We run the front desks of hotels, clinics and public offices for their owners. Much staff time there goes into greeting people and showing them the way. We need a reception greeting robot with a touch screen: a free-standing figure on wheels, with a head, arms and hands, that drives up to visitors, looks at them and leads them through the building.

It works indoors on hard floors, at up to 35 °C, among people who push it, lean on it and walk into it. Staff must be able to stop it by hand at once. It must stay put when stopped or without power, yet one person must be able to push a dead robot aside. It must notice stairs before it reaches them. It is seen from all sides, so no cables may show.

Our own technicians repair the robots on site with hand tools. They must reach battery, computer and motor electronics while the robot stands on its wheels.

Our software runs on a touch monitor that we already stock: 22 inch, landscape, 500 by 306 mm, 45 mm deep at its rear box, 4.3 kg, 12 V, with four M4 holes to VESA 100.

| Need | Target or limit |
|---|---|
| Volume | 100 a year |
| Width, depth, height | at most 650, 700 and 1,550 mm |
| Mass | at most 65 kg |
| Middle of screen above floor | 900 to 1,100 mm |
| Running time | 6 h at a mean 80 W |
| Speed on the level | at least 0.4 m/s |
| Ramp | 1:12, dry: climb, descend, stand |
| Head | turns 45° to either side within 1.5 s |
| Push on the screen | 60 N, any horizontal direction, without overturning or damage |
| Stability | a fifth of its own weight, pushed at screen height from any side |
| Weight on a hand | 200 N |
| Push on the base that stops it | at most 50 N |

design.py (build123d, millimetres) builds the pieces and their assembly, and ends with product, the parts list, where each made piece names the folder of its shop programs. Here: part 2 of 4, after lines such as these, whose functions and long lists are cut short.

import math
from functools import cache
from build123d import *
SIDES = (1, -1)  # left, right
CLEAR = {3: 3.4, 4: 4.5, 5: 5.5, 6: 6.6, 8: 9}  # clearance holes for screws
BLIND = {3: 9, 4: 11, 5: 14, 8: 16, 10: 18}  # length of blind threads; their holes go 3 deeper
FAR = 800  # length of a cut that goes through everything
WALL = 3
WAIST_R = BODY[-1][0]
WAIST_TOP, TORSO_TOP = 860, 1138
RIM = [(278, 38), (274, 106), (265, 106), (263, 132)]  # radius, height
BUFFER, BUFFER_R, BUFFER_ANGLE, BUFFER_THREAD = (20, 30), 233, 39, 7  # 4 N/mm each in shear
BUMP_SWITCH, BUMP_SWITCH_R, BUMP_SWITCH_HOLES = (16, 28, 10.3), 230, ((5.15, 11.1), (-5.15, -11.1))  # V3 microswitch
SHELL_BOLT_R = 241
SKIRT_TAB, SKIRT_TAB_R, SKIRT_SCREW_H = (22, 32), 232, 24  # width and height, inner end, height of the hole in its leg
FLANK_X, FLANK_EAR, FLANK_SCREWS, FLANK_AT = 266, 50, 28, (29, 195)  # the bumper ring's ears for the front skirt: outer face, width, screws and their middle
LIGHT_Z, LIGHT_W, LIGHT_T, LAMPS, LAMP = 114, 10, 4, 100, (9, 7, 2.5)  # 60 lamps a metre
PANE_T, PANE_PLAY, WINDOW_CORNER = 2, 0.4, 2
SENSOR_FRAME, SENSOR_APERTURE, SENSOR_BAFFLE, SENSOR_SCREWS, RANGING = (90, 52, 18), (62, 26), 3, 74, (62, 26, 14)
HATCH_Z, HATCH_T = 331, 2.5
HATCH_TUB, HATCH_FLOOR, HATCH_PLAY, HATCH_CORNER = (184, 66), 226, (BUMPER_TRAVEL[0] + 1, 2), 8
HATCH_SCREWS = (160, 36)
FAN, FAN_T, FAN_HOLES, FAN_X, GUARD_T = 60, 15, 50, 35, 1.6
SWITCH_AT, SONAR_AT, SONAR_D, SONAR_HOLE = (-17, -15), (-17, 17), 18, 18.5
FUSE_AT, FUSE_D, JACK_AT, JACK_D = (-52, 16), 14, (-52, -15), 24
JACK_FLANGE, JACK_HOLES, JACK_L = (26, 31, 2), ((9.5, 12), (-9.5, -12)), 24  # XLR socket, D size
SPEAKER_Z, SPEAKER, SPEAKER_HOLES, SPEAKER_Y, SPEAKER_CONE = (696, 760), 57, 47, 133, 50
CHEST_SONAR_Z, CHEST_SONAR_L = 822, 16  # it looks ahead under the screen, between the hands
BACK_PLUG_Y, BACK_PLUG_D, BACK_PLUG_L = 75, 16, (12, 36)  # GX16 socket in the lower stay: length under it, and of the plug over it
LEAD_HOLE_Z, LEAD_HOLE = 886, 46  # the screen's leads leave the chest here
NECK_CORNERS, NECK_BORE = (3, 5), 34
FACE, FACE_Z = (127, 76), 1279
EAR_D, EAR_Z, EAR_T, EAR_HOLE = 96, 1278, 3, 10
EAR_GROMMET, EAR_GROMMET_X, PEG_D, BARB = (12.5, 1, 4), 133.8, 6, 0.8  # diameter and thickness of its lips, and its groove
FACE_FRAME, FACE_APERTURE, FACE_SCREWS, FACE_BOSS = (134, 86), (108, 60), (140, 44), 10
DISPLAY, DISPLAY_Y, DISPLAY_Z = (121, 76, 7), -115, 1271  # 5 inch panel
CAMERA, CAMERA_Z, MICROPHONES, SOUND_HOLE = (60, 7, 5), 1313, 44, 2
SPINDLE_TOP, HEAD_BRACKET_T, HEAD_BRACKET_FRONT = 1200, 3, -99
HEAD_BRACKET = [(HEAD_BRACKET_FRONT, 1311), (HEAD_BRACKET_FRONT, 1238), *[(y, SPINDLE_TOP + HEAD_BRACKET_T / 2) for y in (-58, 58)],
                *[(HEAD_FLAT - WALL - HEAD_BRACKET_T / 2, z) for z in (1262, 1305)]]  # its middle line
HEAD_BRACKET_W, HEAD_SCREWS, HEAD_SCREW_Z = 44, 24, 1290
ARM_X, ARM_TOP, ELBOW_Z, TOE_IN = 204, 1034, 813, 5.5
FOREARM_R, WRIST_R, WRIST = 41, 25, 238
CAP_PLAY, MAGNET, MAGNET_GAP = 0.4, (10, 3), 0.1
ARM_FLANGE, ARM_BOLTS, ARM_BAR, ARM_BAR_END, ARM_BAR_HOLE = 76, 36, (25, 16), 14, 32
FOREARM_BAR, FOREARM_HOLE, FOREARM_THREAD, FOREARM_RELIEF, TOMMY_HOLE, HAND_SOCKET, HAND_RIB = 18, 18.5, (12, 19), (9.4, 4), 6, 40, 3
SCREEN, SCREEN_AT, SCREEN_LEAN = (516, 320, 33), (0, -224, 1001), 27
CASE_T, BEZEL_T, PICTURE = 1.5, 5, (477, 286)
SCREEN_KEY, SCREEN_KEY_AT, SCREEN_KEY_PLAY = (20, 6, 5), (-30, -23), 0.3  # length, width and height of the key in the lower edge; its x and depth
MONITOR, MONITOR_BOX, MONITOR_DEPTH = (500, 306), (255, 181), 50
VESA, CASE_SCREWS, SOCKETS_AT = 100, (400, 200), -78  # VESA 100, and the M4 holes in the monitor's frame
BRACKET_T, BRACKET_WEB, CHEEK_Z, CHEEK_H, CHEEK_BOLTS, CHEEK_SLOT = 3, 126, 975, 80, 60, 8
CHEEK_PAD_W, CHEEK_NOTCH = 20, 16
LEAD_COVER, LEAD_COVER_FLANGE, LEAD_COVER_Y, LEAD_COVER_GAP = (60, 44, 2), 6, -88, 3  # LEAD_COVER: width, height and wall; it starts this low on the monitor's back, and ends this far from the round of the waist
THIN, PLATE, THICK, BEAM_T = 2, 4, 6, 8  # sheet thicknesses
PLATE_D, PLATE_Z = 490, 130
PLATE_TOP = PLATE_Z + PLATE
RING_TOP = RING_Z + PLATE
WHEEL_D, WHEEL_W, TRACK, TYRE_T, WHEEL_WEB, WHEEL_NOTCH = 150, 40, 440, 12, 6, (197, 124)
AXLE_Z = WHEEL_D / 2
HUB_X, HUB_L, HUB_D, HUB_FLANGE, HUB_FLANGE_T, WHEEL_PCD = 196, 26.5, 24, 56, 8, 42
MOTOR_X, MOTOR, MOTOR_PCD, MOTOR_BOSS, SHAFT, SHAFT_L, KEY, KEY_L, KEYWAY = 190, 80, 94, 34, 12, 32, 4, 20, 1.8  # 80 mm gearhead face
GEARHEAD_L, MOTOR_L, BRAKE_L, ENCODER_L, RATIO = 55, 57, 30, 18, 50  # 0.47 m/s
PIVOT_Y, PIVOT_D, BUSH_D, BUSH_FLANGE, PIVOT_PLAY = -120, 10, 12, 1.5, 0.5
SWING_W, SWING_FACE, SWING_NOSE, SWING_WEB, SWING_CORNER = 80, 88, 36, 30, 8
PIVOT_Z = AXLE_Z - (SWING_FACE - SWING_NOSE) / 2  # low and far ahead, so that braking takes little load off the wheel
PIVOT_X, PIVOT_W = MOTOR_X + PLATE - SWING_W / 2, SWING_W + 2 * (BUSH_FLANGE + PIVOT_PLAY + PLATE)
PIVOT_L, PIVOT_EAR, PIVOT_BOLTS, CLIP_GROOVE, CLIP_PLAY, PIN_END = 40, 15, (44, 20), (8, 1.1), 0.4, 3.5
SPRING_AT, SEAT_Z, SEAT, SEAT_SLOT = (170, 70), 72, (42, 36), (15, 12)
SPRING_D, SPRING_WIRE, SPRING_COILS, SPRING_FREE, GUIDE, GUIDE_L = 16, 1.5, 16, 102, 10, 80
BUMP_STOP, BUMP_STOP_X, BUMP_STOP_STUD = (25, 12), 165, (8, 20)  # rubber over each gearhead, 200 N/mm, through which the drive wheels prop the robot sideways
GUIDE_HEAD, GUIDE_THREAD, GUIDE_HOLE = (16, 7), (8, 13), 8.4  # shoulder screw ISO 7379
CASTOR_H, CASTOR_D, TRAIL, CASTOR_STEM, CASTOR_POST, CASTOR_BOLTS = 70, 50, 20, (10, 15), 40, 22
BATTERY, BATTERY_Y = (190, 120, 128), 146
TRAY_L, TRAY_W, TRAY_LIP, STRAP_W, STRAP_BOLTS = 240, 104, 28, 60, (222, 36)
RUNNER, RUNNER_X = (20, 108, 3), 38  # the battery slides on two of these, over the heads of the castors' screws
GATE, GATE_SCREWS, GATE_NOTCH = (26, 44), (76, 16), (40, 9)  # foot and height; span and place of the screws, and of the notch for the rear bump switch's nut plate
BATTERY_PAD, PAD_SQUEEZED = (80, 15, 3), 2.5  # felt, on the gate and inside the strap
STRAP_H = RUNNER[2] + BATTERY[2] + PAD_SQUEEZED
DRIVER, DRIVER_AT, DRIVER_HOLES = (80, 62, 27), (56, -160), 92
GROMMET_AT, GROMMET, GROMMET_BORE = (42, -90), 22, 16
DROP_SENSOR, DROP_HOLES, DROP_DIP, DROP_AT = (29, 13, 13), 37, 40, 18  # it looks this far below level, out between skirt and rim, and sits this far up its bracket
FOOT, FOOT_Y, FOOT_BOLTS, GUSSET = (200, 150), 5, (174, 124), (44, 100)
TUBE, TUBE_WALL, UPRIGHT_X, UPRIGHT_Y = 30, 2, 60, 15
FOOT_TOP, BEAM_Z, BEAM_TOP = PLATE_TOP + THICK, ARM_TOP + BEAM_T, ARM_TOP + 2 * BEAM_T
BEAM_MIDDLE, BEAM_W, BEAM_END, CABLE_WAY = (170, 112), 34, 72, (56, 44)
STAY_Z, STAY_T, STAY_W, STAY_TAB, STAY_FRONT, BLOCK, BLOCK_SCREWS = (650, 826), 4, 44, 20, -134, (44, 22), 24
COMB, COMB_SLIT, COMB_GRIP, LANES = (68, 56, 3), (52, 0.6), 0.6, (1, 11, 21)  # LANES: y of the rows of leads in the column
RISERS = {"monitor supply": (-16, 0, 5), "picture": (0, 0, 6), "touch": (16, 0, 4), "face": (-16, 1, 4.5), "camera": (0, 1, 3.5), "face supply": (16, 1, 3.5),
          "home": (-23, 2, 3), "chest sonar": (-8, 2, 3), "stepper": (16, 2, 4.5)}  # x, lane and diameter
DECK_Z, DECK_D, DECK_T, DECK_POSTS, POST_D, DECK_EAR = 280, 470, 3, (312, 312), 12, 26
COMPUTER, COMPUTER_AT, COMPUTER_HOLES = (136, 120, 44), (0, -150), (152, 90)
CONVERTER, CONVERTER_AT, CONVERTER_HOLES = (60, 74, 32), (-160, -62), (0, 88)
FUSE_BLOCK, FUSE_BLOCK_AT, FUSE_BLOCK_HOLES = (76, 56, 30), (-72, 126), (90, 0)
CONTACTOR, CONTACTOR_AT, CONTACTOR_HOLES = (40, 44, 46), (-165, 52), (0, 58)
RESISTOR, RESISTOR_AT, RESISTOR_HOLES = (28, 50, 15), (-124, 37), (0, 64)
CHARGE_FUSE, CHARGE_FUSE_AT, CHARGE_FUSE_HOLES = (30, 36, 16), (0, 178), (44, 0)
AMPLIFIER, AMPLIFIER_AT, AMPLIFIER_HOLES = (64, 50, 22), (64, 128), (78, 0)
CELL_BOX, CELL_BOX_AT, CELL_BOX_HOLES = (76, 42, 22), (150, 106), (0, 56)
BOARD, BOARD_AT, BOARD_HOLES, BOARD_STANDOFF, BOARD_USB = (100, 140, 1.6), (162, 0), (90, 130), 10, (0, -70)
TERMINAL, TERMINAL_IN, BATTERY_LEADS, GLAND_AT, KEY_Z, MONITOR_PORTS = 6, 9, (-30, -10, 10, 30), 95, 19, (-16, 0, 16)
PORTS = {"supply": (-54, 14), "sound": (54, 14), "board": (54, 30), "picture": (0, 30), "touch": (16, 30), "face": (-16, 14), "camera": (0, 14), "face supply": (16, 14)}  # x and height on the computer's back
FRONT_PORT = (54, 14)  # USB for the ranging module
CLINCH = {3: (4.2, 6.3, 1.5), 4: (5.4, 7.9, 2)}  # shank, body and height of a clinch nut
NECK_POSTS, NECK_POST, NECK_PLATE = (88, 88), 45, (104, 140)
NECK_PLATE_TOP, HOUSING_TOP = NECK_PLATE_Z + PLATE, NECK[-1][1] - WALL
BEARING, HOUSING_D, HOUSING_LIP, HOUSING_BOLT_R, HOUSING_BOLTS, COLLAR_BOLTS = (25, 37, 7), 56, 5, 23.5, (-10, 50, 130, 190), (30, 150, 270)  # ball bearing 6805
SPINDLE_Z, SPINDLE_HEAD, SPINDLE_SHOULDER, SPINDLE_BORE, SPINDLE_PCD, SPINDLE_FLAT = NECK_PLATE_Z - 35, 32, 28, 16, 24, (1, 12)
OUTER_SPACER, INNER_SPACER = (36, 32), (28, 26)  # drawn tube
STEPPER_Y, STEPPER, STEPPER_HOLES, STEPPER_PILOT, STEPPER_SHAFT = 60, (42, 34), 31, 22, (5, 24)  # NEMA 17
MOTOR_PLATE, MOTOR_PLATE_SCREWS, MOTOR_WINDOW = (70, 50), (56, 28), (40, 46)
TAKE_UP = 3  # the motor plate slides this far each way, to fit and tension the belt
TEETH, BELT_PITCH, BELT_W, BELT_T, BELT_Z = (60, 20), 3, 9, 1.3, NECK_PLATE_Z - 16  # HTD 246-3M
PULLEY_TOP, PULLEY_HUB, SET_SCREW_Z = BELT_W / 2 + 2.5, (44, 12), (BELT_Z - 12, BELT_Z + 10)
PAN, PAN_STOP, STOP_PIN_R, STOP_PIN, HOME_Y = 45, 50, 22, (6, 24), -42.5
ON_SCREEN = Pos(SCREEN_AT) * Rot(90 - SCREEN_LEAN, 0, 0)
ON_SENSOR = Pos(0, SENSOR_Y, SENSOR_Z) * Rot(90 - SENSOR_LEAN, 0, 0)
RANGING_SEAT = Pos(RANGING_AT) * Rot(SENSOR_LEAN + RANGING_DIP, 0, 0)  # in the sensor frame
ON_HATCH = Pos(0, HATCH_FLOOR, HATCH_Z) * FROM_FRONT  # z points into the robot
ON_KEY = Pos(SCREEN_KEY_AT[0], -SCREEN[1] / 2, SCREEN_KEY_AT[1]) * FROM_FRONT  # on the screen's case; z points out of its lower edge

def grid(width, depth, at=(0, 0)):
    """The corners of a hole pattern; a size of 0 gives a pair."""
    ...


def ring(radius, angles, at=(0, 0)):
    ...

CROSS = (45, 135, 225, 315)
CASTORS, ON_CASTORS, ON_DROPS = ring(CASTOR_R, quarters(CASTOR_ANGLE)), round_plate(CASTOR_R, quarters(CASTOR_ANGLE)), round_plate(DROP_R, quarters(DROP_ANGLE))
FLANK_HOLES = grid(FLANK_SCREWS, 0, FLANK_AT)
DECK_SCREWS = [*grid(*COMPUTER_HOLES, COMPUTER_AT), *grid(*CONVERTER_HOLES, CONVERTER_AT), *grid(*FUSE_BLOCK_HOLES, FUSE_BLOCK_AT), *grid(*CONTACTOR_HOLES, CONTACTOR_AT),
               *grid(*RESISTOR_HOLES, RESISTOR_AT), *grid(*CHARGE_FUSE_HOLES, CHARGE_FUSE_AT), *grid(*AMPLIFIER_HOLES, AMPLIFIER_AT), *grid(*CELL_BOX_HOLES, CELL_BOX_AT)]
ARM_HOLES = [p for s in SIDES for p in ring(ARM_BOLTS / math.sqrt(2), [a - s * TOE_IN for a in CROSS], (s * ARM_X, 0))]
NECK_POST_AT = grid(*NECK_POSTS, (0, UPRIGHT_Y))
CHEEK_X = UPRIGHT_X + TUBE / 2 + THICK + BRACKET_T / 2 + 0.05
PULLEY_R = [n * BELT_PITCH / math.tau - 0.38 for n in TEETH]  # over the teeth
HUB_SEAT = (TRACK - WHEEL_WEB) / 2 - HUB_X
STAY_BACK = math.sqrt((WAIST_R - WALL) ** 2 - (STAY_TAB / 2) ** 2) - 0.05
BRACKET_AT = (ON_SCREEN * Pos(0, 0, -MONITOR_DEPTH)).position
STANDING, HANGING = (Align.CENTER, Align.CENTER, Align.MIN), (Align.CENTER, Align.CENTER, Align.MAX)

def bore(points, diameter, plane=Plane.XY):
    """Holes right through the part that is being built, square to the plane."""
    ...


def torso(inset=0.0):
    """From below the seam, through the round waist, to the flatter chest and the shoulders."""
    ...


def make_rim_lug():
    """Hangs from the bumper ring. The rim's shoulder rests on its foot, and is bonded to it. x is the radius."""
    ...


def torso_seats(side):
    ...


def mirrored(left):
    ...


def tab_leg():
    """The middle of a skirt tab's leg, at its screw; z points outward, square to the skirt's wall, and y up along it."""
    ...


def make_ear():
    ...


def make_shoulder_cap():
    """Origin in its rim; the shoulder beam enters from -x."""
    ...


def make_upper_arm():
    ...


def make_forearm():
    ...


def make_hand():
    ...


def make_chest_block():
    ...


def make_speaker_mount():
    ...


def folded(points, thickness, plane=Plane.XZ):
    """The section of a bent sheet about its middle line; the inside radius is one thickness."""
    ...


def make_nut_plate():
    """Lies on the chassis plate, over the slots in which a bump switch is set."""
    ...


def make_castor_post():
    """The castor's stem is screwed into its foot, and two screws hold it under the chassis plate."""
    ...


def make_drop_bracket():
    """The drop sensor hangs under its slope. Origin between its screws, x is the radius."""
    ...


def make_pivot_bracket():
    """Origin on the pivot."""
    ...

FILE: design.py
def make_left_swing_arm():
    """Origin in the gearhead's face, on the axle."""
    outer, inner, web = PLATE / 2, 1.5 * PLATE - SWING_W, PIVOT_Y - SWING_WEB + PLATE / 2
    seat, heel, pivot = SEAT_Z - AXLE_Z - PLATE / 2, 9 - SWING_FACE / 2, PIVOT_Z - AXLE_Z
    with BuildPart() as arm:
        extrude(folded([(outer, 0), (outer, web), (inner, web), (inner, PIVOT_Y + SWING_NOSE / 2)], PLATE, Plane.XY.offset(pivot)), SWING_NOSE / 2, both=True)
        with BuildSketch(Plane.YZ):
            RectangleRounded(SWING_FACE, SWING_FACE, SWING_CORNER)
            Polygon((PIVOT_Y, pivot), (-SWING_FACE / 2, pivot), (-SWING_FACE / 2, SWING_FACE / 2 - SWING_CORNER), (PIVOT_Y, pivot + SWING_NOSE / 2), align=None)
            with Locations((0, heel)):
                Rectangle(SPRING_AT[1], seat - 2.5 * PLATE - heel, align=(Align.MIN, Align.MIN))
        extrude(amount=PLATE)
        extrude(folded([(outer, heel), (outer, seat), (PLATE - SEAT[0], seat)], PLATE, Plane.XZ.offset(-SPRING_AT[1])), SEAT[1] / 2, both=True)
        bore([(0, 0)], MOTOR_BOSS + 0.4, Plane.YZ)
        bore(ring(MOTOR_PCD / 2, CROSS), CLEAR[6], Plane.YZ)
        bore([(PIVOT_Y, pivot)], BUSH_D, Plane.YZ)
        with BuildSketch():
            with Locations((SPRING_AT[0] - MOTOR_X, SPRING_AT[1])):
                SlotOverall(*SEAT_SLOT, rotation=90)
        extrude(amount=-FAR, mode=Mode.SUBTRACT)
    return arm.part


def make_right_swing_arm():
    return mirrored(make_left_swing_arm())


def make_pivot_pin():
    with BuildPart() as pin:
        Cylinder(PIVOT_D / 2 - 0.025, PIVOT_W + 2 * (CLIP_PLAY + CLIP_GROOVE[1] + PIN_END))
        chamfer(pin.edges().filter_by(GeomType.CIRCLE), 0.8)
        with BuildSketch(Plane.XZ):
            with Locations([(PIVOT_D / 2, s * (PIVOT_W / 2 + CLIP_PLAY + CLIP_GROOVE[1] / 2)) for s in SIDES]):
                Rectangle(PIVOT_D - CLIP_GROOVE[0], CLIP_GROOVE[1])
        revolve(axis=Axis.Z, mode=Mode.SUBTRACT)
    return pin.part


def make_spring():
    return sleeve(SPRING_D, SPRING_D - 2 * SPRING_WIRE, PLATE_Z - SEAT_Z)


def make_wheel_hub():
    with BuildPart() as hub:
        Cylinder(HUB_D / 2 - 0.02, HUB_L, align=STANDING)
        with Locations((0, 0, HUB_SEAT)):
            Cylinder(HUB_FLANGE / 2, HUB_FLANGE_T, align=HANGING)
        bore([(0, 0)], SHAFT)
        ends = hub.faces().sort_by(Axis.Z)
        chamfer([*ends[0].edges(), *ends[-1].edges()], 0.5)
        Box(SHAFT / 2 + KEYWAY, KEY, 3 * HUB_L, align=(Align.MIN, Align.CENTER, Align.CENTER), mode=Mode.SUBTRACT)  # keyway to DIN 6885
        bore(ring(WHEEL_PCD / 2, CROSS), 5)
    return hub.part


def make_battery_tray():
    """Open at the rear."""
    y = BATTERY[1] / 2 + THIN / 2
    with BuildPart() as tray:
        extrude(folded([(-y, TRAY_LIP), (-y, THIN / 2), (BATTERY[1] / 2, THIN / 2)], THIN, Plane.YZ), TRAY_W / 2, both=True)
        with BuildSketch():
            RectangleRounded(TRAY_L, STRAP_W, 5)
        extrude(amount=THIN)
        bore(grid(*STRAP_BOLTS), CLEAR[4])
    return tray.part


def make_battery_strap():
    """It stays in place, and the battery slides through it."""
    x, top = BATTERY[0] / 2 + THIN / 2 + PAD_SQUEEZED, STRAP_H + THIN / 2
    with BuildPart() as strap:
        extrude(folded([(-TRAY_L / 2, THIN / 2), (-x, THIN / 2), (-x, top), (x, top), (x, THIN / 2), (TRAY_L / 2, THIN / 2)], THIN), STRAP_W / 2, both=True)
        bore(grid(*STRAP_BOLTS), CLEAR[4])
    return strap.part


def make_battery_gate():
    """Presses the battery against the tray's lip through its pad; two thumb screws free it."""
    with BuildPart() as gate:
        extrude(folded([(THIN / 2, GATE[1]), (THIN / 2, THIN / 2), (GATE[0], THIN / 2)], THIN, Plane.YZ), TRAY_W / 2, both=True)
        fillet([*gate.edges().filter_by(Axis.Y).group_by(Axis.Z)[-1], *gate.edges().filter_by(Axis.Z).group_by(Axis.Y)[-1]], 4)
        with BuildSketch():
            with Locations((0, GATE_NOTCH[1])):
                RectangleRounded(GATE_NOTCH[0], GATE[0], 2, align=(Align.CENTER, Align.MIN))
        extrude(amount=THIN, mode=Mode.SUBTRACT)
        bore(grid(GATE_SCREWS[0], 0, (0, GATE_SCREWS[1])), CLEAR[4])
    return gate.part


def make_deck_post():
    with BuildPart() as post:
        Cylinder(POST_D / 2, DECK_Z - PLATE_TOP, align=STANDING)
        chamfer(post.edges().filter_by(GeomType.CIRCLE), 0.5)
        with Locations(Plane.XY.offset(DECK_Z - PLATE_TOP), Plane.XY.reverse()):
            Hole(5 / 2, BLIND[5])
            Hole(4.2 / 2, BLIND[5] + 3)
    return post.part


def make_deck():
    """Carries the electrics round the column; the hatch is screwed to its two rear ears."""
    y, ear = HATCH_FLOOR - HATCH_T - DECK_T / 2, HATCH_Z - DECK_Z + HATCH_SCREWS[1] / 2 + 10
    with BuildPart() as deck:
        with BuildSketch():
            Circle(DECK_D / 2)
            with Locations((0, y - 5 * DECK_T)):
                Rectangle(FAR, FAR, align=(Align.CENTER, Align.MIN), mode=Mode.SUBTRACT)
            with Locations((0, FOOT_Y)):
                RectangleRounded(FOOT[0] + 4, FOOT[1] + 4, 10, mode=Mode.SUBTRACT)
        extrude(amount=DECK_T)
        for s in SIDES:
            extrude(folded([(y - 12 * DECK_T, DECK_T / 2), (y, DECK_T / 2), (y, ear)], DECK_T, Plane.YZ.offset(s * HATCH_SCREWS[0] / 2)), DECK_EAR / 2, both=True)
        bore(grid(*DECK_POSTS), CLEAR[5])
        bore(DECK_SCREWS, CLINCH[4][0])
        bore(grid(*BOARD_HOLES, BOARD_AT), CLINCH[3][0])
        bore(grid(*HATCH_SCREWS, (0, HATCH_Z - DECK_Z)), CLINCH[4][0], Plane.XZ)
    return deck.part


def make_controller_board():
    with BuildPart() as board:
        Box(*BOARD, align=STANDING)
        bore(grid(*BOARD_HOLES), 3.2)
    return board.part


def make_skirt_tab():
    """Screwed down on the bumper ring; its leg backs the skirt where that is widest. x is the radius."""
    leg = Plane(Pos(0, 0, -RING_TOP) * tab_leg().location)
    knee, top = (leg.origin + leg.y_dir * (z - SKIRT_SCREW_H) / leg.y_dir.Z for z in (STAY_T / 2, SKIRT_TAB[1]))
    with BuildPart() as tab:
        extrude(folded([(SKIRT_TAB_R, STAY_T / 2), (knee.X, knee.Z), (top.X, top.Z)], STAY_T), SKIRT_TAB[0] / 2, both=True)
        bore([(SHELL_BOLT_R, 0)], 4)
        with Locations(leg):
            Cylinder(4 / 2, 2 * STAY_T, mode=Mode.SUBTRACT)
    return tab.part


def make_column_foot():
    with BuildPart() as foot:
        with BuildSketch():
            RectangleRounded(*FOOT, 10)
        extrude(amount=THICK)
        bore(grid(*FOOT_BOLTS), CLEAR[8])
    return foot.part


def make_upright():
    with BuildPart() as upright:
        with BuildSketch():
            RectangleRounded(TUBE, TUBE, 2 * TUBE_WALL)
            RectangleRounded(TUBE - 2 * TUBE_WALL, TUBE - 2 * TUBE_WALL, TUBE_WALL, mode=Mode.SUBTRACT)
        extrude(amount=BEAM_Z - FOOT_TOP)
        bore(grid(0, CHEEK_BOLTS, (0, CHEEK_Z - FOOT_TOP)), CLEAR[6], Plane.YZ)
    return upright.part


def make_cheek_pad():
    """Welded to the upright, so that the screen's screws clamp solid steel."""
    with BuildPart() as pad:
        with BuildSketch():
            RectangleRounded(CHEEK_H, CHEEK_PAD_W, 3)
        extrude(amount=THICK)
        bore(grid(CHEEK_BOLTS, 0), 6)
    return pad.part


def make_gusset():
    with BuildPart() as gusset:
        with BuildSketch():
            Polygon((5, 0), (GUSSET[0], 0), (GUSSET[0], 8), (8, GUSSET[1]), (0, GUSSET[1]), (0, 5), align=None)
        extrude(amount=PLATE)
    return gusset.part


def make_shell_stay():
    """A rung of the column, with a tab for the chest shell in front and one for the back shell."""
    front, back, tab = STAY_FRONT + STAY_T / 2, STAY_BACK - STAY_T / 2, STAY_TAB + 11
    half = [(STAY_W / 2, STAY_FRONT), (STAY_W / 2, -50), (UPRIGHT_X - TUBE / 2, UPRIGHT_Y - TUBE), (UPRIGHT_X - TUBE / 2, UPRIGHT_Y + TUBE), (STAY_TAB / 2, 110), (STAY_TAB / 2, STAY_BACK)]
    with BuildPart() as stay:
        extrude(folded([(front, tab), (front, 0), (back, 0), (back, -tab)], STAY_T, Plane.YZ), UPRIGHT_X, both=True)
        with BuildSketch():
            Polygon(*half, *[(-x, y) for x, y in reversed(half)], align=None)
            with Locations((0, UPRIGHT_Y)):
                RectangleRounded(*CABLE_WAY, 12, mode=Mode.SUBTRACT)
        extrude(amount=2 * tab, both=True, mode=Mode.INTERSECT)
        bore(grid(BLOCK_SCREWS, 0, (0, STAY_TAB)), CLEAR[4], Plane.XZ)
        bore([(0, -STAY_TAB)], 4, Plane.XZ)
        bore([(0, BACK_PLUG_Y)], BACK_PLUG_D + 0.4)
    return stay.part


def make_lead_comb():
    """Takes the weight of the leads in the column: a plug is pushed through a slit, and its lead is gripped in a hole."""
    with BuildPart() as comb:
        with BuildSketch():
            with Locations((0, UPRIGHT_Y)):
                RectangleRounded(*COMB[:2], 12)
            with Locations([(0, y) for y in LANES]):
                Rectangle(*COMB_SLIT, mode=Mode.SUBTRACT)
            for x, lane, d in RISERS.values():
                with Locations((x, LANES[lane])):
                    Circle((d - COMB_GRIP) / 2, mode=Mode.SUBTRACT)
        extrude(amount=COMB[2])
    return comb.part


def make_shoulder_beam():
    with BuildPart() as beam:
        with BuildSketch() as outline:
            Rectangle(2 * ARM_X, BEAM_W)
            with Locations((0, UPRIGHT_Y)):
                RectangleRounded(*BEAM_MIDDLE, 15)
            with Locations(grid(2 * ARM_X, 0)):
                Circle(BEAM_END / 2)
            fillet([v for v in outline.vertices() if abs(abs(v.Y) - BEAM_W / 2) < 0.01 and abs(v.X) < ARM_X / 2], 8)
            with Locations((0, UPRIGHT_Y / 2)):
                RectangleRounded(*CABLE_WAY, 12, mode=Mode.SUBTRACT)
        extrude(amount=BEAM_T)
        bore(ARM_HOLES, CLEAR[6])
        bore(NECK_POST_AT, 5)
    return beam.part


def make_arm_flange():
    with BuildPart() as flange:
        Cylinder(ARM_FLANGE / 2, BEAM_T, align=STANDING)
        Box(*(v + 0.4 for v in ARM_BAR), FAR, mode=Mode.SUBTRACT)
        bore(grid(ARM_BOLTS, ARM_BOLTS), 6)
    return flange.part


def make_arm_bar():
    """Plug-welded into the flange; the forearm bar is screwed through it at the origin."""
    with BuildPart() as bar:
        with Locations((0, 0, -ARM_BAR_END)):
            Box(*ARM_BAR, ARM_TOP - ELBOW_Z + ARM_BAR_END + BEAM_T / 2, align=STANDING)
        bore([(0, 0)], FOREARM_THREAD[0], Plane.XZ)
    return bar.part


def make_forearm_bar():
    """Carries forearm and hand. Origin in its shoulder, which a pin through the cross hole draws up against the arm bar."""
    r, thread, relief, length = FOREARM_BAR / 2, FOREARM_THREAD[0] / 2, FOREARM_RELIEF[0] / 2, WRIST + HAND_SOCKET - ARM_BAR[1] / 2
    with BuildPart() as bar:
        with BuildSketch(Plane.XZ):
            Polygon((0, -FOREARM_THREAD[1]), (thread - 1.2, -FOREARM_THREAD[1]), (thread, 1.2 - FOREARM_THREAD[1]), (thread, -FOREARM_RELIEF[1]), (relief, -FOREARM_RELIEF[1]), (relief, 0),
                    (r, 0), (r, length - 1), (r - 1, length), (0, length), align=None)
        revolve(axis=Axis.Z)
        bore([(0, length - HAND_SOCKET / 3)], TOMMY_HOLE, Plane.YZ)
    return bar.part


def make_left_screen_bracket():
    """Origin in the face that bears on the monitor, in the middle of its VESA 100 holes."""
    web = Plane(Rot(90 - SCREEN_LEAN, 0, 0))
    rise, reach = CHEEK_Z - BRACKET_AT.Z, UPRIGHT_Y + TUBE / 2 - BRACKET_AT.Y
    top, bottom = ([tuple(web.from_local_coords((0, s * BRACKET_WEB / 2, z)))[1:] for z in (1, -4 * BRACKET_T)] for s in SIDES)
    with BuildPart() as bracket:
        section = Plane((0, 0, 0), x_dir=(1, 0, 0), z_dir=-web.y_dir)
        extrude(folded([(VESA / 2 - 12, -BRACKET_T / 2), (CHEEK_X, -BRACKET_T / 2), (CHEEK_X, -2 * reach)], BRACKET_T, section), 2 * reach, both=True)
        with BuildSketch(Plane.YZ) as cheek:
            Polygon(*bottom, (top[1][0] - 10, rise - CHEEK_H / 2), (reach, rise - CHEEK_H / 2), (reach, rise + CHEEK_H / 2), (top[1][0] + 8, rise + CHEEK_H / 2), *reversed(top), align=None)
            fillet(cheek.vertices().group_by(Axis.X)[-1], 8)
        extrude(amount=2 * CHEEK_X, both=True, mode=Mode.INTERSECT)
        bore(grid(0, CHEEK_BOLTS, (UPRIGHT_Y - BRACKET_AT.Y, rise)), CLEAR[6] + 0.4, Plane.YZ)
        bore(grid(0, VESA, (VESA / 2, 0)), CLEAR[4], web)
    return bracket.part


def make_right_screen_bracket():
    return mirrored(make_left_screen_bracket())


def make_screen_case():
    """A folded tray; origin in the middle of the screen's front."""
    x, y, floor = (SCREEN[0] - CASE_T) / 2, (SCREEN[1] - CASE_T) / 2, CASE_T / 2 - SCREEN[2]
    with BuildPart() as case:
        extrude(folded([(-x, 0), (-x, floor), (x, floor), (x, 0)], CASE_T), y - 1.5 * CASE_T, both=True)
        extrude(folded([(-y, 0), (-y, floor), (y, floor), (y, 0)], CASE_T, Plane.YZ), x - 1.5 * CASE_T, both=True)
        with BuildSketch():
            RectangleRounded(MONITOR_BOX[0] + 3, MONITOR_BOX[1] + 3, 4)
        extrude(amount=-FAR, mode=Mode.SUBTRACT)
        bore(grid(*CASE_SCREWS), CLEAR[4])
        with BuildSketch(Plane(ON_KEY)):
            SlotOverall(*(v + 2 * SCREEN_KEY_PLAY for v in SCREEN_KEY[:2]))
        extrude(amount=-CASE_T, mode=Mode.SUBTRACT)
    return case.part


def make_screen_key():
    """A cap on the monitor's power key; origin in the case's outer face."""
    with BuildPart() as key:
        with BuildSketch(Plane.XY.offset(-CASE_T - SCREEN_KEY_PLAY)):  # its foot
            SlotOverall(*(v + 4 for v in SCREEN_KEY[:2]))
        extrude(amount=CASE_T + SCREEN_KEY_PLAY - (SCREEN[1] - MONITOR[1]) / 2)
        with BuildSketch(Plane.XY.offset(SCREEN_KEY[2])):
            SlotOverall(*SCREEN_KEY[:2])
        extrude(amount=-SCREEN_KEY[2] - CASE_T - SCREEN_KEY_PLAY)
        fillet(key.faces().sort_by(Axis.Z)[-1].edges(), 1.5)
    return key.part


def make_bezel():
    with BuildPart() as bezel:
        with BuildSketch():
            RectangleRounded(*(v - 2 * CASE_T - PANE_PLAY for v in SCREEN[:2]), 1)
            RectangleRounded(*PICTURE, 1, mode=Mode.SUBTRACT)
        extrude(amount=-BEZEL_T)
    return bezel.part


def make_lead_cover():
    """A trough under the leads from chest to monitor. It is open at the top, so that it goes on from below when they are plugged in."""
    (width, height, wall), back, foot = LEAD_COVER, Plane(ON_SCREEN).offset(-MONITOR_DEPTH), (Align.CENTER, Align.MIN)
    with BuildPart() as cover:
        for across, length in ((width + 2 * LEAD_COVER_FLANGE, wall), (width, 2 * MONITOR_DEPTH)):
            with BuildSketch(back):
                with Locations((0, LEAD_COVER_Y)):
                    Rectangle(across, height, align=foot)
            extrude(amount=-length)
        with BuildSketch(back):
            with Locations((0, LEAD_COVER_Y + wall)):
                Rectangle(width - 2 * wall, height, align=foot)
        extrude(amount=-FAR, mode=Mode.SUBTRACT)
        Cylinder(WAIST_R + LEAD_COVER_GAP, 2 * TORSO_TOP, mode=Mode.SUBTRACT)
    return cover.part


# Head drive

def make_neck_plate():
    with BuildPart() as plate:
        with BuildSketch():
            with Locations((0, UPRIGHT_Y + 3)):
                RectangleRounded(*NECK_PLATE, 8)
            Circle(NECK_BORE / 2, mode=Mode.SUBTRACT)
            with BuildLine():  # the stop pin swings in this sector
                edge = PAN_STOP + math.degrees(math.asin(STOP_PIN[0] / 2 / STOP_PIN_R))
                rim = ring(STOP_PIN_R + 4, (270 - edge, 270, 270 + edge))
                ThreePointArc(*rim)
                Polyline(rim[-1], (0, 0), rim[0])
            make_face(mode=Mode.SUBTRACT)
            with Locations((0, STEPPER_Y)):
                RectangleRounded(*MOTOR_WINDOW, 3, mode=Mode.SUBTRACT)
        extrude(amount=PLATE)
        bore(ring(HOUSING_BOLT_R, HOUSING_BOLTS), CLEAR[4])
        bore(NECK_POST_AT, CLEAR[5])
        bore(grid(*MOTOR_PLATE_SCREWS, (0, STEPPER_Y)), 4)
        bore([(0, HOME_Y)], 3)
    return plate.part


def make_motor_plate():
    """Carries the NEMA 17 stepper; it is drawn back until the belt is taut, and clamped from above."""
    with BuildPart() as plate:
        with BuildSketch():
            RectangleRounded(*MOTOR_PLATE, 4)
            with Locations(grid(*MOTOR_PLATE_SCREWS)):
                SlotCenterToCenter(2 * TAKE_UP, CLEAR[4], rotation=90, mode=Mode.SUBTRACT)
        extrude(amount=THIN)
        bore([(0, 0)], STEPPER_PILOT + 0.4)
        bore(grid(STEPPER_HOLES, STEPPER_HOLES), CLEAR[3])
    return plate.part


def make_bearing_housing():
    height = HOUSING_TOP - NECK_PLATE_TOP
    with BuildPart() as housing:
        Cylinder(HOUSING_D / 2, height, align=STANDING)
        bore([(0, 0)], NECK_BORE)
        Cylinder(BEARING[1] / 2, height - HOUSING_LIP, align=STANDING, mode=Mode.SUBTRACT)
        ends = housing.faces().sort_by(Axis.Z)
        chamfer([*ends[0].edges(), ends[-1].outer_wire().edge()], 0.5)
        with Locations(Plane.XY.reverse()):
            with Locations([(x, -y) for x, y in ring(HOUSING_BOLT_R, HOUSING_BOLTS)]):
                Hole(4 / 2, BLIND[4])
                Hole(3.3 / 2, BLIND[4] + 3)
        with Locations(Plane.XY.offset(height)):
            with Locations(ring(HOUSING_BOLT_R, COLLAR_BOLTS)):
                Hole(3 / 2, BLIND[3])
                Hole(2.5 / 2, BLIND[3] + 3)
    return housing.part


def spacer(outside, inside, length=HOUSING_TOP - HOUSING_LIP - NECK_PLATE_TOP - 2 * BEARING[2]):
    """Drawn tube, as long as the room between the two bearings unless another length is given."""
    with BuildPart() as part:
        Cylinder(outside / 2, length, align=STANDING)
        bore([(0, 0)], inside)
    return part.part


def make_outer_spacer():
    return spacer(*OUTER_SPACER)


def make_inner_spacer():
    return spacer(*INNER_SPACER)

def make_pulley_spacer():
    """From the pulley to the lower bearing's inner ring, so that the head can't be lifted."""
    return spacer(*INNER_SPACER, NECK_PLATE_TOP - BELT_Z - PULLEY_TOP)


def make_spindle():
    """Hollow for the head's leads; origin in its lower end."""
    shoulder, top = HOUSING_TOP - HOUSING_LIP - SPINDLE_Z, SPINDLE_TOP - SPINDLE_Z
    with BuildPart() as spindle:
        with BuildSketch(Plane.XZ):
            seat, step, head_r, bore_r = (d / 2 for d in (BEARING[0], SPINDLE_SHOULDER, SPINDLE_HEAD, SPINDLE_BORE))
            Polygon((bore_r, 0), (seat - 1, 0), (seat, 1), (seat, shoulder), (step, shoulder), (step, shoulder + 2), (head_r, shoulder + 4), (head_r, top - 0.5), (head_r - 0.5, top), (bore_r, top), align=None)
        revolve(axis=Axis.Z)
        with Locations((BEARING[0] / 2 - SPINDLE_FLAT[0], 0, 0)):  # flat for the pulley's set screw
            Box(10, 20, 2 * SPINDLE_FLAT[1], align=(Align.MIN, Align.CENTER, Align.CENTER), mode=Mode.SUBTRACT)
        with Locations(Plane.XY.offset(top)):
            with Locations(ring(SPINDLE_PCD / 2, CROSS)):
                Hole(3 / 2, BLIND[3])
                Hole(2.5 / 2, BLIND[3] + 3)
    return spindle.part


def make_head_bracket():
    """Origin on the spindle's top."""
    line = [(y, z - SPINDLE_TOP) for y, z in HEAD_BRACKET]
    face = FACE_Z - SPINDLE_TOP
    with BuildPart() as bracket:
        extrude(folded(line, HEAD_BRACKET_T, Plane.YZ), HEAD_BRACKET_W / 2, both=True)
        with BuildSketch(Plane.XZ.offset(-line[0][0])):
            with Locations((0, face)):
                RectangleRounded(FACE_SCREWS[0] + 14, 2 * (line[0][1] - face), 6)
        extrude(amount=HEAD_BRACKET_T / 2, both=True)
        with BuildSketch(Plane.XZ):
            with Locations((0, face + 3)):
                RectangleRounded(80, 40, 6)
        extrude(amount=FAR, mode=Mode.SUBTRACT)
        bore(grid(*FACE_SCREWS, (0, face)), CLEAR[4], Plane.XZ)
        with Locations(Plane.XZ.offset(-line[-1][0] + HEAD_BRACKET_T)):
            with Locations(grid(HEAD_SCREWS, 0, (0, HEAD_SCREW_Z - SPINDLE_TOP))):
                Hole(CLINCH[4][0] / 2, 2 * HEAD_BRACKET_T)
        bore([(0, 0)], SPINDLE_BORE)
        bore(ring(SPINDLE_PCD / 2, CROSS), CLEAR[3])
    return bracket.part


# Bought units

def sleeve(outside, inside, length):
    with BuildPart() as part:
        Cylinder(outside / 2, length, align=STANDING)
        bore([(0, 0)], inside)
    return part.part


def stepped(steps, inside=0.0):
    """A round part from rows of diameter, from z, to z."""
    with BuildPart() as part:
        for d, low, high in steps:
            with Locations((0, 0, low)):
                Cylinder(d / 2, high - low, align=STANDING)
        if inside:
            bore([(0, 0)], inside)
    return part.part


def make_gearmotor():
    """Origin in the mounting face; the shaft points to +z."""
    with BuildPart() as motor:
        with BuildSketch():
            RectangleRounded(MOTOR, MOTOR, 5)
        extrude(amount=-GEARHEAD_L)
        with BuildSketch(Plane.XY.offset(-GEARHEAD_L)):
            RectangleRounded(MOTOR, MOTOR, 18)
        extrude(amount=-MOTOR_L)
        brake = -GEARHEAD_L - MOTOR_L - BRAKE_L
        add(stepped([(70, brake, -GEARHEAD_L), (60, brake - ENCODER_L, brake), (MOTOR_BOSS, 0, 3)]))
        with BuildSketch(Plane.XZ):
            with Locations((0, GLAND_AT - MOTOR_X)):
                RegularPolygon(9, 6)
        extrude(amount=MOTOR / 2 + 8)
        with Locations((0, 0, 3)):
            Hole((SHAFT + 3.06) / 2, 33.1)
        with Locations(ring(MOTOR_PCD / 2, CROSS)):
            Hole(6 / 2, 14)
    return motor.part


def make_motor_shaft():
    with BuildPart() as shaft:
        add(stepped([(SHAFT + 3, -30, HUB_X - MOTOR_X), (SHAFT - 0.02, 0, SHAFT_L)]))
        chamfer(shaft.faces().sort_by(Axis.Z)[-1].edges(), 0.5)
        with BuildSketch(Plane.YZ.offset(SHAFT / 2 - 2.5)):
            with Locations((0, KEY_Z)):
                SlotOverall(KEY_L, KEY, rotation=90)
        extrude(amount=KEY, mode=Mode.SUBTRACT)
        with Locations((0, 0, SHAFT_L)):
            Hole(5 / 2, 12)
    return shaft.part


def make_key():
    with BuildPart() as key:
        with BuildSketch(Plane.YZ):
            SlotOverall(KEY_L, KEY, rotation=90)
        extrude(amount=KEY)
    return key.part


def make_wheel_centre():
    with BuildPart() as centre:
        Cylinder(WHEEL_D / 2 - TYRE_T, WHEEL_W)
        Cylinder(WHEEL_D / 2 - TYRE_T - 4, WHEEL_W, mode=Mode.SUBTRACT)
        Cylinder(WHEEL_D / 2 - TYRE_T - 4, WHEEL_WEB)
        bore([(0, 0)], HUB_D)
        bore(ring(WHEEL_PCD / 2, CROSS), CLEAR[5])
        bore(ring(43, range(0, 360, 60)), 20)
    return centre.part


def make_tyre():
    with BuildPart() as tyre:
        Cylinder(WHEEL_D / 2, WHEEL_W)
        fillet(tyre.edges().filter_by(GeomType.CIRCLE), 6)
        bore([(0, 0)], WHEEL_D - 2 * TYRE_T)
    return tyre.part


def make_castor_plate():
    """Origin on the floor, under the swivel."""
    with BuildPart() as plate:
        with BuildSketch(Plane.XY.offset(CASTOR_H)):
            RegularPolygon(32 / 2, 6, major_radius=False)
        extrude(amount=-4)
        add(stepped([(42, CASTOR_H - 7, CASTOR_H - 4), (CASTOR_STEM[0], CASTOR_H - 13, CASTOR_H + CASTOR_STEM[1]), (18, CASTOR_H - 15, CASTOR_H - 13)]))
    return plate.part


def make_castor_fork():
    top, axle = CASTOR_H - 7.05, CASTOR_D / 2
    with BuildPart() as fork:
        with BuildSketch(Plane.YZ):
            Polygon((-15, top), (-15, top - 8), (TRAIL - 7, axle - 7), (TRAIL + 7, axle - 7), (TRAIL + 7, axle + 7), (15, top), align=None)
        extrude(amount=13, both=True)
        Box(21, FAR, 2 * top, mode=Mode.SUBTRACT)
        add(stepped([(42, top - 5.9, top)], 10.1))
        with BuildSketch(Plane.YZ):
            with Locations((TRAIL, axle)):
                Circle(3)
        extrude(amount=15, both=True)
    return fork.part


def make_castor_wheel():
    with BuildPart() as wheel:
        Cylinder(CASTOR_D / 2, 20.6)
        fillet(wheel.edges().filter_by(GeomType.CIRCLE), 4)
        bore([(0, 0)], 6.1)
    return wheel.part


def make_battery():
    with BuildPart() as battery:
        Box(*BATTERY, align=STANDING)
        fillet(battery.edges(), 4)
        with Locations([(x, -BATTERY[1] / 2, BATTERY[2] - 40) for x in BATTERY_LEADS]):
            Box(16, 12, 10)
    return battery.part


def make_battery_pad():
    with BuildPart() as pad:
        Box(*BATTERY_PAD, align=HANGING)
    return pad.part


def make_battery_runner():
    with BuildPart() as runner:
        Box(*RUNNER, align=STANDING)
    return runner.part


def cased(size, holes, rows, fins=False):
    """An electrical unit on a base with ears; its terminal rows stand along the back (1) and the front (-1) of its top."""
    with BuildPart() as unit:
        Box(*size, align=STANDING)
        fillet(unit.edges().filter_by(Axis.Z), 3)
        with BuildSketch():
            RectangleRounded(*(max(a - 6, b + 12) for a, b in zip(size, holes)), 3)
        extrude(amount=THIN)
        if fins:
            with Locations([(x, 0, size[2]) for x in range(10 - size[0] // 2, size[0] // 2 - 9, 8)]):
                Box(4, size[1] - 4 * TERMINAL_IN, 8, mode=Mode.SUBTRACT)
        for row in rows:
            with Locations((0, row * (size[1] / 2 - TERMINAL_IN), size[2])):
                Box(size[0] - 12, 10, TERMINAL, align=STANDING)
        bore(grid(*holes), CLEAR[4])
    return unit.part


def make_motor_driver():
    return cased(DRIVER, (DRIVER_HOLES, 0), [1], fins=True)


def make_computer():
    with BuildPart() as computer:
        add(cased(COMPUTER, COMPUTER_HOLES, [], fins=True))
        with Locations([(x, COMPUTER[1] / 2, z) for x, z in PORTS.values()] + [(FRONT_PORT[0], -COMPUTER[1] / 2, FRONT_PORT[1])]):
            Box(14, 4, 7)
    return computer.part


def make_converter():
    return cased(CONVERTER, CONVERTER_HOLES, SIDES, fins=True)


def make_fuse_block():
    return cased(FUSE_BLOCK, FUSE_BLOCK_HOLES, SIDES)


def make_contactor():
    return cased(CONTACTOR, CONTACTOR_HOLES, SIDES)


def make_brake_resistor():
    return cased(RESISTOR, RESISTOR_HOLES, SIDES)


def make_charge_fuse():
    return cased(CHARGE_FUSE, CHARGE_FUSE_HOLES, [-1])


def make_amplifier():
    return cased(AMPLIFIER, AMPLIFIER_HOLES, SIDES, fins=True)


def make_cell_box():
    return cased(CELL_BOX, CELL_BOX_HOLES, [-1])


def sensor(size, holes, ears=0):
    """An optical sensor that looks to +z, with two ears at that height."""
    with BuildPart() as unit:
        Box(*size, align=STANDING)
        with BuildSketch(Plane.XY.offset(ears)):
            SlotOverall(holes + 8, 8)
        extrude(amount=1.5)
        with Locations([(x, 0, size[2]) for x in (-size[0] / 4, size[0] / 4)]):
            Hole(4, 1)
        bore(grid(holes, 0), CLEAR[3])
    return unit.part


def make_drop_sensor():
    return sensor(DROP_SENSOR, DROP_HOLES)


def make_ranging_module():
    return sensor(RANGING, SENSOR_SCREWS, RANGING[2] - 1.5)


def make_sonar():
    return stepped([(SONAR_D, -24, 26), (24, 0, 4)])


def make_chest_sonar():
    return stepped([(SONAR_D, -CHEST_SONAR_L, 0), (22, 0, 2)])


def make_bump_switch():
    """Lies under the chassis plate; its leaf points to +x, and ends just short of the rim."""
    tip = RIM[-1][0] - WALL - BUMP_SWITCH_R
    with BuildPart() as switch:
        Box(*BUMP_SWITCH, align=HANGING)
        with BuildSketch(Plane.XY.offset(-BUMP_SWITCH[2] / 2)):
            with BuildLine():
                FilletPolyline((BUMP_SWITCH[0] / 2 - 1, -11), (tip - 0.7, 22), (tip - 5, 28), radius=3)
            trace(line_width=0.5)
        extrude(amount=2, both=True)
        bore(BUMP_SWITCH_HOLES, 3.1)
    return switch.part


def make_buffer():
    with BuildPart() as buffer:
        Cylinder(BUFFER[0] / 2, BUFFER[1], align=HANGING)
        with Locations(Plane.XY, Plane.XY.offset(-BUFFER[1]).reverse()):
            Hole(6 / 2, BUFFER_THREAD)
    return buffer.part


def make_bump_stop():
    """Origin in the rubber's face. A key in the end of the stud sets it."""
    top = BUMP_STOP[1] + BUMP_STOP_STUD[1]
    with BuildPart() as stop:
        add(stepped([(BUMP_STOP[0], 0, BUMP_STOP[1]), (BUMP_STOP_STUD[0], 0, top)]))
        with BuildSketch(Plane.XY.offset(top)):
            RegularPolygon(4 / 2, 6, major_radius=False)
        extrude(amount=-4, mode=Mode.SUBTRACT)
    return stop.part


def make_back_socket():
    """With its plug in it; origin under its flange."""
    return stepped([(BACK_PLUG_D, -BACK_PLUG_L[0], 0), (19, 0, 2), (18, 2, BACK_PLUG_L[1] - 12), (14, 0, BACK_PLUG_L[1])])


def make_light_strip():
    lean = (RIM[2][0] - RIM[3][0]) / (RIM[3][1] - RIM[2][1])
    r = RIM[2][0] - lean * (LIGHT_Z - RIM[2][1]) + 0.05
    with BuildPart() as strip:
        with BuildSketch(Plane.XZ):
            Polygon(*[(r + dr - lean * dz, dz) for dr, dz in ((0, -LIGHT_W / 2), (LIGHT_T, -LIGHT_W / 2), (LIGHT_T, LIGHT_W / 2), (0, LIGHT_W / 2))], align=None)
        revolve(axis=Axis.Z)
        with PolarLocations(r + LIGHT_T - 0.5 + LAMP[2] / 2, LAMPS, 180 / LAMPS):
            Box(LAMP[2], *LAMP[:2])
    return strip.part


def make_fan():
    with BuildPart() as fan:
        with BuildSketch():
            RectangleRounded(FAN, FAN, 4)
            Circle(FAN / 2 - 2, mode=Mode.SUBTRACT)
            Circle(13)
            with PolarLocations(20, 7):
                Rectangle(18, 2, rotation=20)
        extrude(amount=FAN_T)
        bore(grid(FAN_HOLES, FAN_HOLES), CLEAR[4])
    return fan.part


def make_speaker():
    with BuildPart() as speaker:
        with BuildSketch():
            RectangleRounded(SPEAKER, SPEAKER, 6)
        extrude(amount=THIN)
        with Locations((0, 0, THIN)):
            Cone(SPEAKER_CONE / 2, 15, 12, align=STANDING)
        add(stepped([(34, 14, 26)]))
        Cone(SPEAKER_CONE / 2 - 2, 8, 9, align=STANDING, mode=Mode.SUBTRACT)
        bore(grid(SPEAKER_HOLES, SPEAKER_HOLES), CLEAR[3])
    return speaker.part


def make_stop_button():
    with BuildPart() as button:
        add(stepped([(19, -42, -14), (22, -14, 0), (29, 0, 6), (18, 6, 14), (40, 14, 26)]))
        fillet(button.faces().sort_by(Axis.Z)[-1].edges(), 8)
    return button.part


def make_release_button():
    return stepped([(19, -42, -14), (22, -14, 0), (28, 0, 3), (20, 3, 4)])


def make_main_switch():
    with BuildPart() as switch:
        add(stepped([(19, -36, -14), (22, -14, 0), (28, 0, 4)]))
        with Locations((0, 0, 4)):
            Box(7, 24, 10, align=STANDING)
    return switch.part


def make_fuse_holder():
    return stepped([(11, -36, -12), (FUSE_D, -12, 0), (18, 0, 9)])


def make_charge_socket():
    with BuildPart() as socket:
        with BuildSketch():
            RectangleRounded(*JACK_FLANGE[:2], 3.5)
        extrude(amount=JACK_FLANGE[2])
        Cylinder(JACK_D / 2 - 0.2, JACK_L, align=HANGING)
        with Locations((0, 0, JACK_FLANGE[2])):
            Hole(19.4 / 2, 15)
        add(stepped([(15.8, -15, JACK_FLANGE[2] - 1)]))
        with Locations((0, 0, JACK_FLANGE[2])):
            with Locations(ring(4, (0, 180, 270))):
                Hole(2.4 / 2, 12)
        bore(JACK_HOLES, CLEAR[3])
    return socket.part


def make_monitor():
    """Open frame; origin in the middle of the screen's front."""
    with BuildPart() as monitor:
        with Locations((0, 0, -BEZEL_T)):
            Box(*MONITOR, SCREEN[2] - CASE_T - BEZEL_T, align=HANGING)
            Box(*MONITOR_BOX, MONITOR_DEPTH - BEZEL_T, align=HANGING)
        with Locations([(x, SOCKETS_AT, -MONITOR_DEPTH) for x in MONITOR_PORTS]):
            Box(14, 7, 4)
        for points, depth in ((grid(VESA, VESA), MONITOR_DEPTH), (grid(*CASE_SCREWS), SCREEN[2] - CASE_T)):
            with Locations(Plane.XY.offset(-depth).reverse()):
                with Locations(points):
                    Hole(4 / 2, 10)
    return monitor.part


def make_face_display():
    with BuildPart() as display:
        Box(*DISPLAY, align=HANGING)
        with Locations((0, 0, -DISPLAY[2])):
            Box(40, 10, 4, align=HANGING)
    return display.part


def make_camera():
    with BuildPart() as camera:
        Box(*CAMERA, align=HANGING)
        Cylinder(2, 3, align=STANDING)
    return camera.part


def make_stepper():
    """Origin in the mounting face; the shaft points to -z."""
    with BuildPart() as motor:
        Box(STEPPER[0], STEPPER[0], STEPPER[1], align=STANDING)
        chamfer(motor.edges().filter_by(Axis.Z), 4)
        Cylinder(STEPPER_PILOT / 2, 2, align=HANGING)
        with Locations((STEPPER[0] / 2, 0, 24)):
            Box(10, 16, 8)
        with Locations(Plane.XY.reverse()):
            with Locations(grid(STEPPER_HOLES, STEPPER_HOLES)):
                Hole(3 / 2, 6)
            Hole(STEPPER_SHAFT[0] / 2 + 0.03, 25.1)
    return motor.part


def make_stepper_shaft():
    with BuildPart() as shaft:
        add(stepped([(STEPPER_SHAFT[0], -STEPPER_SHAFT[1], 25)]))
        with Locations((STEPPER_SHAFT[0] / 2 - 0.5, 0, -4)):
            Box(2, 5, STEPPER_SHAFT[1], align=(Align.MIN, Align.CENTER, Align.MAX), mode=Mode.SUBTRACT)
    return shaft.part


def pulley(k, hubs, inside, screw, screw_z):
    """A flanged HTD pulley; origin in the middle of its teeth."""
    half = BELT_W / 2 + 0.5
    with BuildPart() as part:
        with BuildSketch():
            Circle(PULLEY_R[k])
            with PolarLocations(PULLEY_R[k] - 0.3, TEETH[k]):
                Circle(0.9, mode=Mode.SUBTRACT)
        extrude(amount=half, both=True)
        add(stepped([(2 * PULLEY_R[k] + 5, half, PULLEY_TOP), (2 * PULLEY_R[k] + 5, -half - 1, -half), *hubs]))
        bore([(0, 0)], inside)
        with BuildSketch(Plane.YZ):
            with Locations((0, screw_z)):
                Circle(screw / 2)
        extrude(amount=FAR, mode=Mode.SUBTRACT)
    return part.part


def make_head_pulley():
    with BuildPart() as part:
        add(pulley(0, [(PULLEY_HUB[0], -BELT_W / 2 - 1.5 - PULLEY_HUB[1], 0)], BEARING[0] + 0.03, 6, SET_SCREW_Z[0] - BELT_Z))
        with Locations((0, -STOP_PIN_R, PULLEY_TOP)):
            Hole((STOP_PIN[0] - 0.02) / 2, STOP_PIN[1] / 2)
    return part.part


def make_motor_pulley():
    return pulley(1, [(14, 0, 13)], STEPPER_SHAFT[0] + 0.02, 3, SET_SCREW_Z[1] - BELT_Z)


def make_belt():
    with BuildPart() as belt:
        with BuildSketch():
            for grow, mode in ((BELT_T, Mode.ADD), (0, Mode.SUBTRACT)):
                big, small = (r + grow for r in PULLEY_R)
                angle = math.degrees(math.asin((big - small) / STEPPER_Y))
                near, far = ring(big, (angle, 270, 180 - angle)), ring(small, (180 - angle, 90, angle), (0, STEPPER_Y))
                with BuildLine():
                    ThreePointArc(*near)
                    Line(near[-1], far[0])
                    ThreePointArc(*far)
                    Line(far[-1], near[0])
                make_face(mode=mode)
        extrude(amount=BELT_W / 2, both=True)
    return belt.part


def make_home_switch():
    with BuildPart() as switch:
        with Locations((0, 4.5, 0)):
            Box(8, 23, 6, align=HANGING)
        bore([(0, 0)], CLEAR[3])
    return switch.part


def make_neck_post():
    with BuildPart() as post:
        with BuildSketch():
            RegularPolygon(4, 6, major_radius=False)
        extrude(amount=NECK_POST)
        Cylinder(5 / 2, BEAM_T, align=HANGING)
        with Locations((0, 0, NECK_POST)):
            Hole(5 / 2, 12)
    return post.part


def make_grommet():
    return stepped([(GROMMET + 1.6, -2, 0), (GROMMET, 0, PLATE), (GROMMET + 5, PLATE, PLATE + 2)], GROMMET_BORE)


def make_chest_grommet():
    """As it lies on the curve of the chest."""
    with BuildPart() as grommet:
        for d, outer, inner in ((LEAD_HOLE + 6, -2, 0), (LEAD_HOLE, -1, WALL + 1), (LEAD_HOLE + 2, WALL, WALL + 2)):
            plug = Solid.make_cylinder(d / 2, FAR, Plane((0, 0, LEAD_HOLE_Z), z_dir=(0, -1, 0)))
            add((plug & torso(outer)) - torso(inner))
        bore([(0, LEAD_HOLE_Z)], LEAD_HOLE - 7, Plane.XZ)
    return grommet.part


def make_neck_grommet():
    return stepped([(SPINDLE_BORE, -8, HEAD_BRACKET_T), (SPINDLE_BORE + 2, HEAD_BRACKET_T, HEAD_BRACKET_T + 1.5)], SPINDLE_BORE - 3)


def make_ear_grommet():
    lip_d, lip, groove = EAR_GROMMET
    return stepped([(lip_d, -groove - lip, -groove), (EAR_HOLE, -groove, 0), (lip_d, 0, lip)], PEG_D)


def make_fan_guard():
    with BuildPart() as guard:
        with BuildSketch():
            for radius in range(FAN // 2 - 1, 5, -7):
                Circle(radius)
                Circle(radius - GUARD_T, mode=Mode.SUBTRACT)
            for angle in CROSS[:2]:
                Rectangle(FAN_HOLES * math.sqrt(2), GUARD_T, rotation=angle)
            with Locations(grid(FAN_HOLES, FAN_HOLES)):
                Circle(4)
        extrude(amount=GUARD_T)
        bore(grid(FAN_HOLES, FAN_HOLES), CLEAR[4])
    return guard.part


def make_bush():
    return stepped([(18, 0, BUSH_FLANGE), (BUSH_D + 0.06, -7, 0)], PIVOT_D + 0.02)


def make_hand_pad():
    with BuildPart() as pad:
        Cone(4.2, 5, 3, align=HANGING)
    return pad.part


# Standard fasteners; screws that have no lock nut are bought with a nylon locking patch

def cap_screw(d, length):
    head_d, key = {3: (5.5, 2.5), 4: (7, 3), 5: (8.5, 4), 6: (10, 5), 8: (13, 6)}[d]
    with BuildPart() as screw:
        add(stepped([(d, -length, 0), (head_d, 0, d)]))
        with BuildSketch(Plane.XY.offset(d)):
            RegularPolygon(key / 2, 6, major_radius=False)
        extrude(amount=-0.55 * d, mode=Mode.SUBTRACT)
    return screw.part


def button_screw(d, length):
    head_d, height, key = {3: (5.7, 1.65, 2), 4: (7.6, 2.2, 2.5), 5: (9.5, 2.75, 3), 6: (10.5, 3.3, 4), 8: (14, 4.4, 5)}[d]
    with BuildPart() as screw:
        add(stepped([(d, -length, 0), (head_d, 0, 0.3 * height)]))
        with Locations((0, 0, 0.3 * height)):
            Cone(head_d / 2, 0.7 * key, 0.7 * height, align=STANDING)
        with BuildSketch(Plane.XY.offset(height)):
            RegularPolygon(key / 2, 6, major_radius=False)
        extrude(amount=-0.6 * height, mode=Mode.SUBTRACT)
    return screw.part


def make_shell_screw():
    """Flanged button head M4 x 10, which spreads its load on plastic."""
    with BuildPart() as screw:
        add(button_screw(4, 10))
        Cylinder(9.4 / 2, 0.8, align=STANDING)
    return screw.part


def make_thumb_screw():
    """Knurled, DIN 464 M4 x 6."""
    return stepped([(4, -6, 0), (8, 0, 6), (16, 6, 9.5)])


def tapping_screw(length):
    return stepped([(2.9, -length, 0), (5.5, 0, 2.4)])


def hexagon(flats, height, inside):
    with BuildPart() as part:
        with BuildSketch():
            RegularPolygon(flats / 2, 6, major_radius=False)
        extrude(amount=height)
        bore([(0, 0)], inside)
    return part.part


def make_guide_bolt():
    with BuildPart() as bolt:
        add(stepped([(GUIDE_HEAD[0], 0, GUIDE_HEAD[1]), (GUIDE, -GUIDE_L, 0), (GUIDE_THREAD[0], -GUIDE_L - GUIDE_THREAD[1], -GUIDE_L)]))
        with BuildSketch(Plane.XY.offset(GUIDE_HEAD[1])):
            RegularPolygon(5 / 2, 6, major_radius=False)
        extrude(amount=-4, mode=Mode.SUBTRACT)
    return bolt.part


def make_clip():
    with BuildPart() as clip:
        add(sleeve(16, CLIP_GROOVE[0], 1))
        Box(20, 7, 4, align=(Align.MIN, Align.CENTER, Align.CENTER), mode=Mode.SUBTRACT)
    return clip.part


def at(points, z, turn=Rot()):
    return [Pos(x, y, z) * turn for x, y in points]


def upright_at(points, y, turn):
    """Places on a wall that faces front or back, from rows of x and z."""
    return [Pos(x, y, z) * turn for x, z in points]


if __name__ == "__main__":
    skirt_tab, ear, cap, arm_shell, forearm_shell, hand_shell = make_skirt_tab(), make_ear(), make_shoulder_cap(), make_upper_arm(), make_forearm(), make_hand()
    castor_post, pivot_bracket, pivot_pin, spring, hub, deck_post = make_castor_post(), make_pivot_bracket(), make_pivot_pin(), make_spring(), make_wheel_hub(), make_deck_post()
    upright, gusset, stay, arm_flange, arm_bar, chest_block, speaker_mount = make_upright(), make_gusset(), make_shell_stay(), make_arm_flange(), make_arm_bar(), make_chest_block(), make_speaker_mount()
    gearmotor, motor_shaft, key, wheel_centre, tyre, driver = make_gearmotor(), make_motor_shaft(), make_key(), make_wheel_centre(), make_tyre(), make_motor_driver()
    castor_plate, castor_fork, castor_wheel, drop_sensor, speaker = make_castor_plate(), make_castor_fork(), make_castor_wheel(), make_drop_sensor(), make_speaker()
    bush, clip, grommet, neck_post, hand_pad, cheek_pad, comb = make_bush(), make_clip(), make_grommet(), make_neck_post(), make_hand_pad(), make_cheek_pad(), make_lead_comb()
    drop_bracket, rim_lug, buffer, bump_switch, forearm_bar, shell_screw = make_drop_bracket(), make_rim_lug(), make_buffer(), make_bump_switch(), make_forearm_bar(), make_shell_screw()
    nut_plate, bump_stop, runner, battery_pad, thumb_screw, sonar_nut = make_nut_plate(), make_bump_stop(), make_battery_runner(), make_battery_pad(), make_thumb_screw(), hexagon(24, 4, SONAR_D)
    ear_grommet, inner_ring, outer_ring = make_ear_grommet(), sleeve(28.8, BEARING[0], BEARING[2]), sleeve(BEARING[1], 29.2, BEARING[2])
    m3x6, m3x8, m3x10, m3x18, m4x6, m4x8, m4x10 = (cap_screw(*size) for size in ((3, 6), (3, 8), (3, 10), (3, 18), (4, 6), (4, 8), (4, 10)))
    m5x12, m5x14, m6x12, m6x14, m6x16, m8x20 = (cap_screw(*size) for size in ((5, 12), (5, 14), (6, 12), (6, 14), (6, 16), (8, 20)))
    button_3x10, button_4x8, button_4x10, button_4x25 = (button_screw(*size) for size in ((3, 10), (4, 8), (4, 10), (4, 25)))
    button_6x10, button_6x14, button_8x16 = (button_screw(*size) for size in ((6, 10), (6, 14), (8, 16)))
    tapping_short, tapping_long, magnet = tapping_screw(8), tapping_screw(9.5), stepped([(MAGNET[0], 0, MAGNET[1])])
    clinch_nut = stepped([(CLINCH[4][0], -0.9, 0), (CLINCH[4][1], 0, CLINCH[4][2])], 4)
    standoff, small_insert = sleeve(CLINCH[3][0], 3, BOARD_STANDOFF), stepped([(5, -8, 0)], 4)
    guide_bolt, lock_nut_3, lock_nut_4, lock_nut_6, lock_nut_8, thin_nut_8 = make_guide_bolt(), hexagon(5.5, 4, 3), hexagon(7, 5, 4), hexagon(10, 7, 6), hexagon(13, 9.2, 8), hexagon(13, 4, 8)
    axle_washer, plate_washer, cheek_washer, panel_nut = sleeve(15, 5.3, 1.2), sleeve(9, 4.3, 0.8), sleeve(12, 6.4, 1.6), hexagon(27, 5, 22)

    on_brackets = [Pos(0, 0, PLATE_TOP) * place for place in ON_DROPS]
    lap_seats = [seat for s in SIDES for seat in torso_seats(s)]
    flank_screws = [Pos(s * FLANK_X, y, z) * Rot(0, s * 90, 0) for s in SIDES for y, z in FLANK_HOLES]
    stepper_z, plate_screws = NECK_PLATE_TOP + THIN, grid(*MOTOR_PLATE_SCREWS, (0, STEPPER_Y))
    pivots = {s: Pos(s * PIVOT_X, PIVOT_Y, PIVOT_Z) for s in SIDES}
    on_pivot = [pivots[s] * Rot(0, way * 90, 0) for s in SIDES for way in SIDES]
    on_hatch, on_sensor, on_face = ON_HATCH * Pos(0, 0, HATCH_T), ON_SENSOR * RANGING_SEAT, Pos(0, DISPLAY_Y, 0)
    face_back, tray_top, battery_z, board_z = HEAD_BRACKET_FRONT - HEAD_BRACKET_T / 2, PLATE_TOP + THIN, PLATE_TOP + THIN + RUNNER[2], DECK_Z + BOARD_STANDOFF
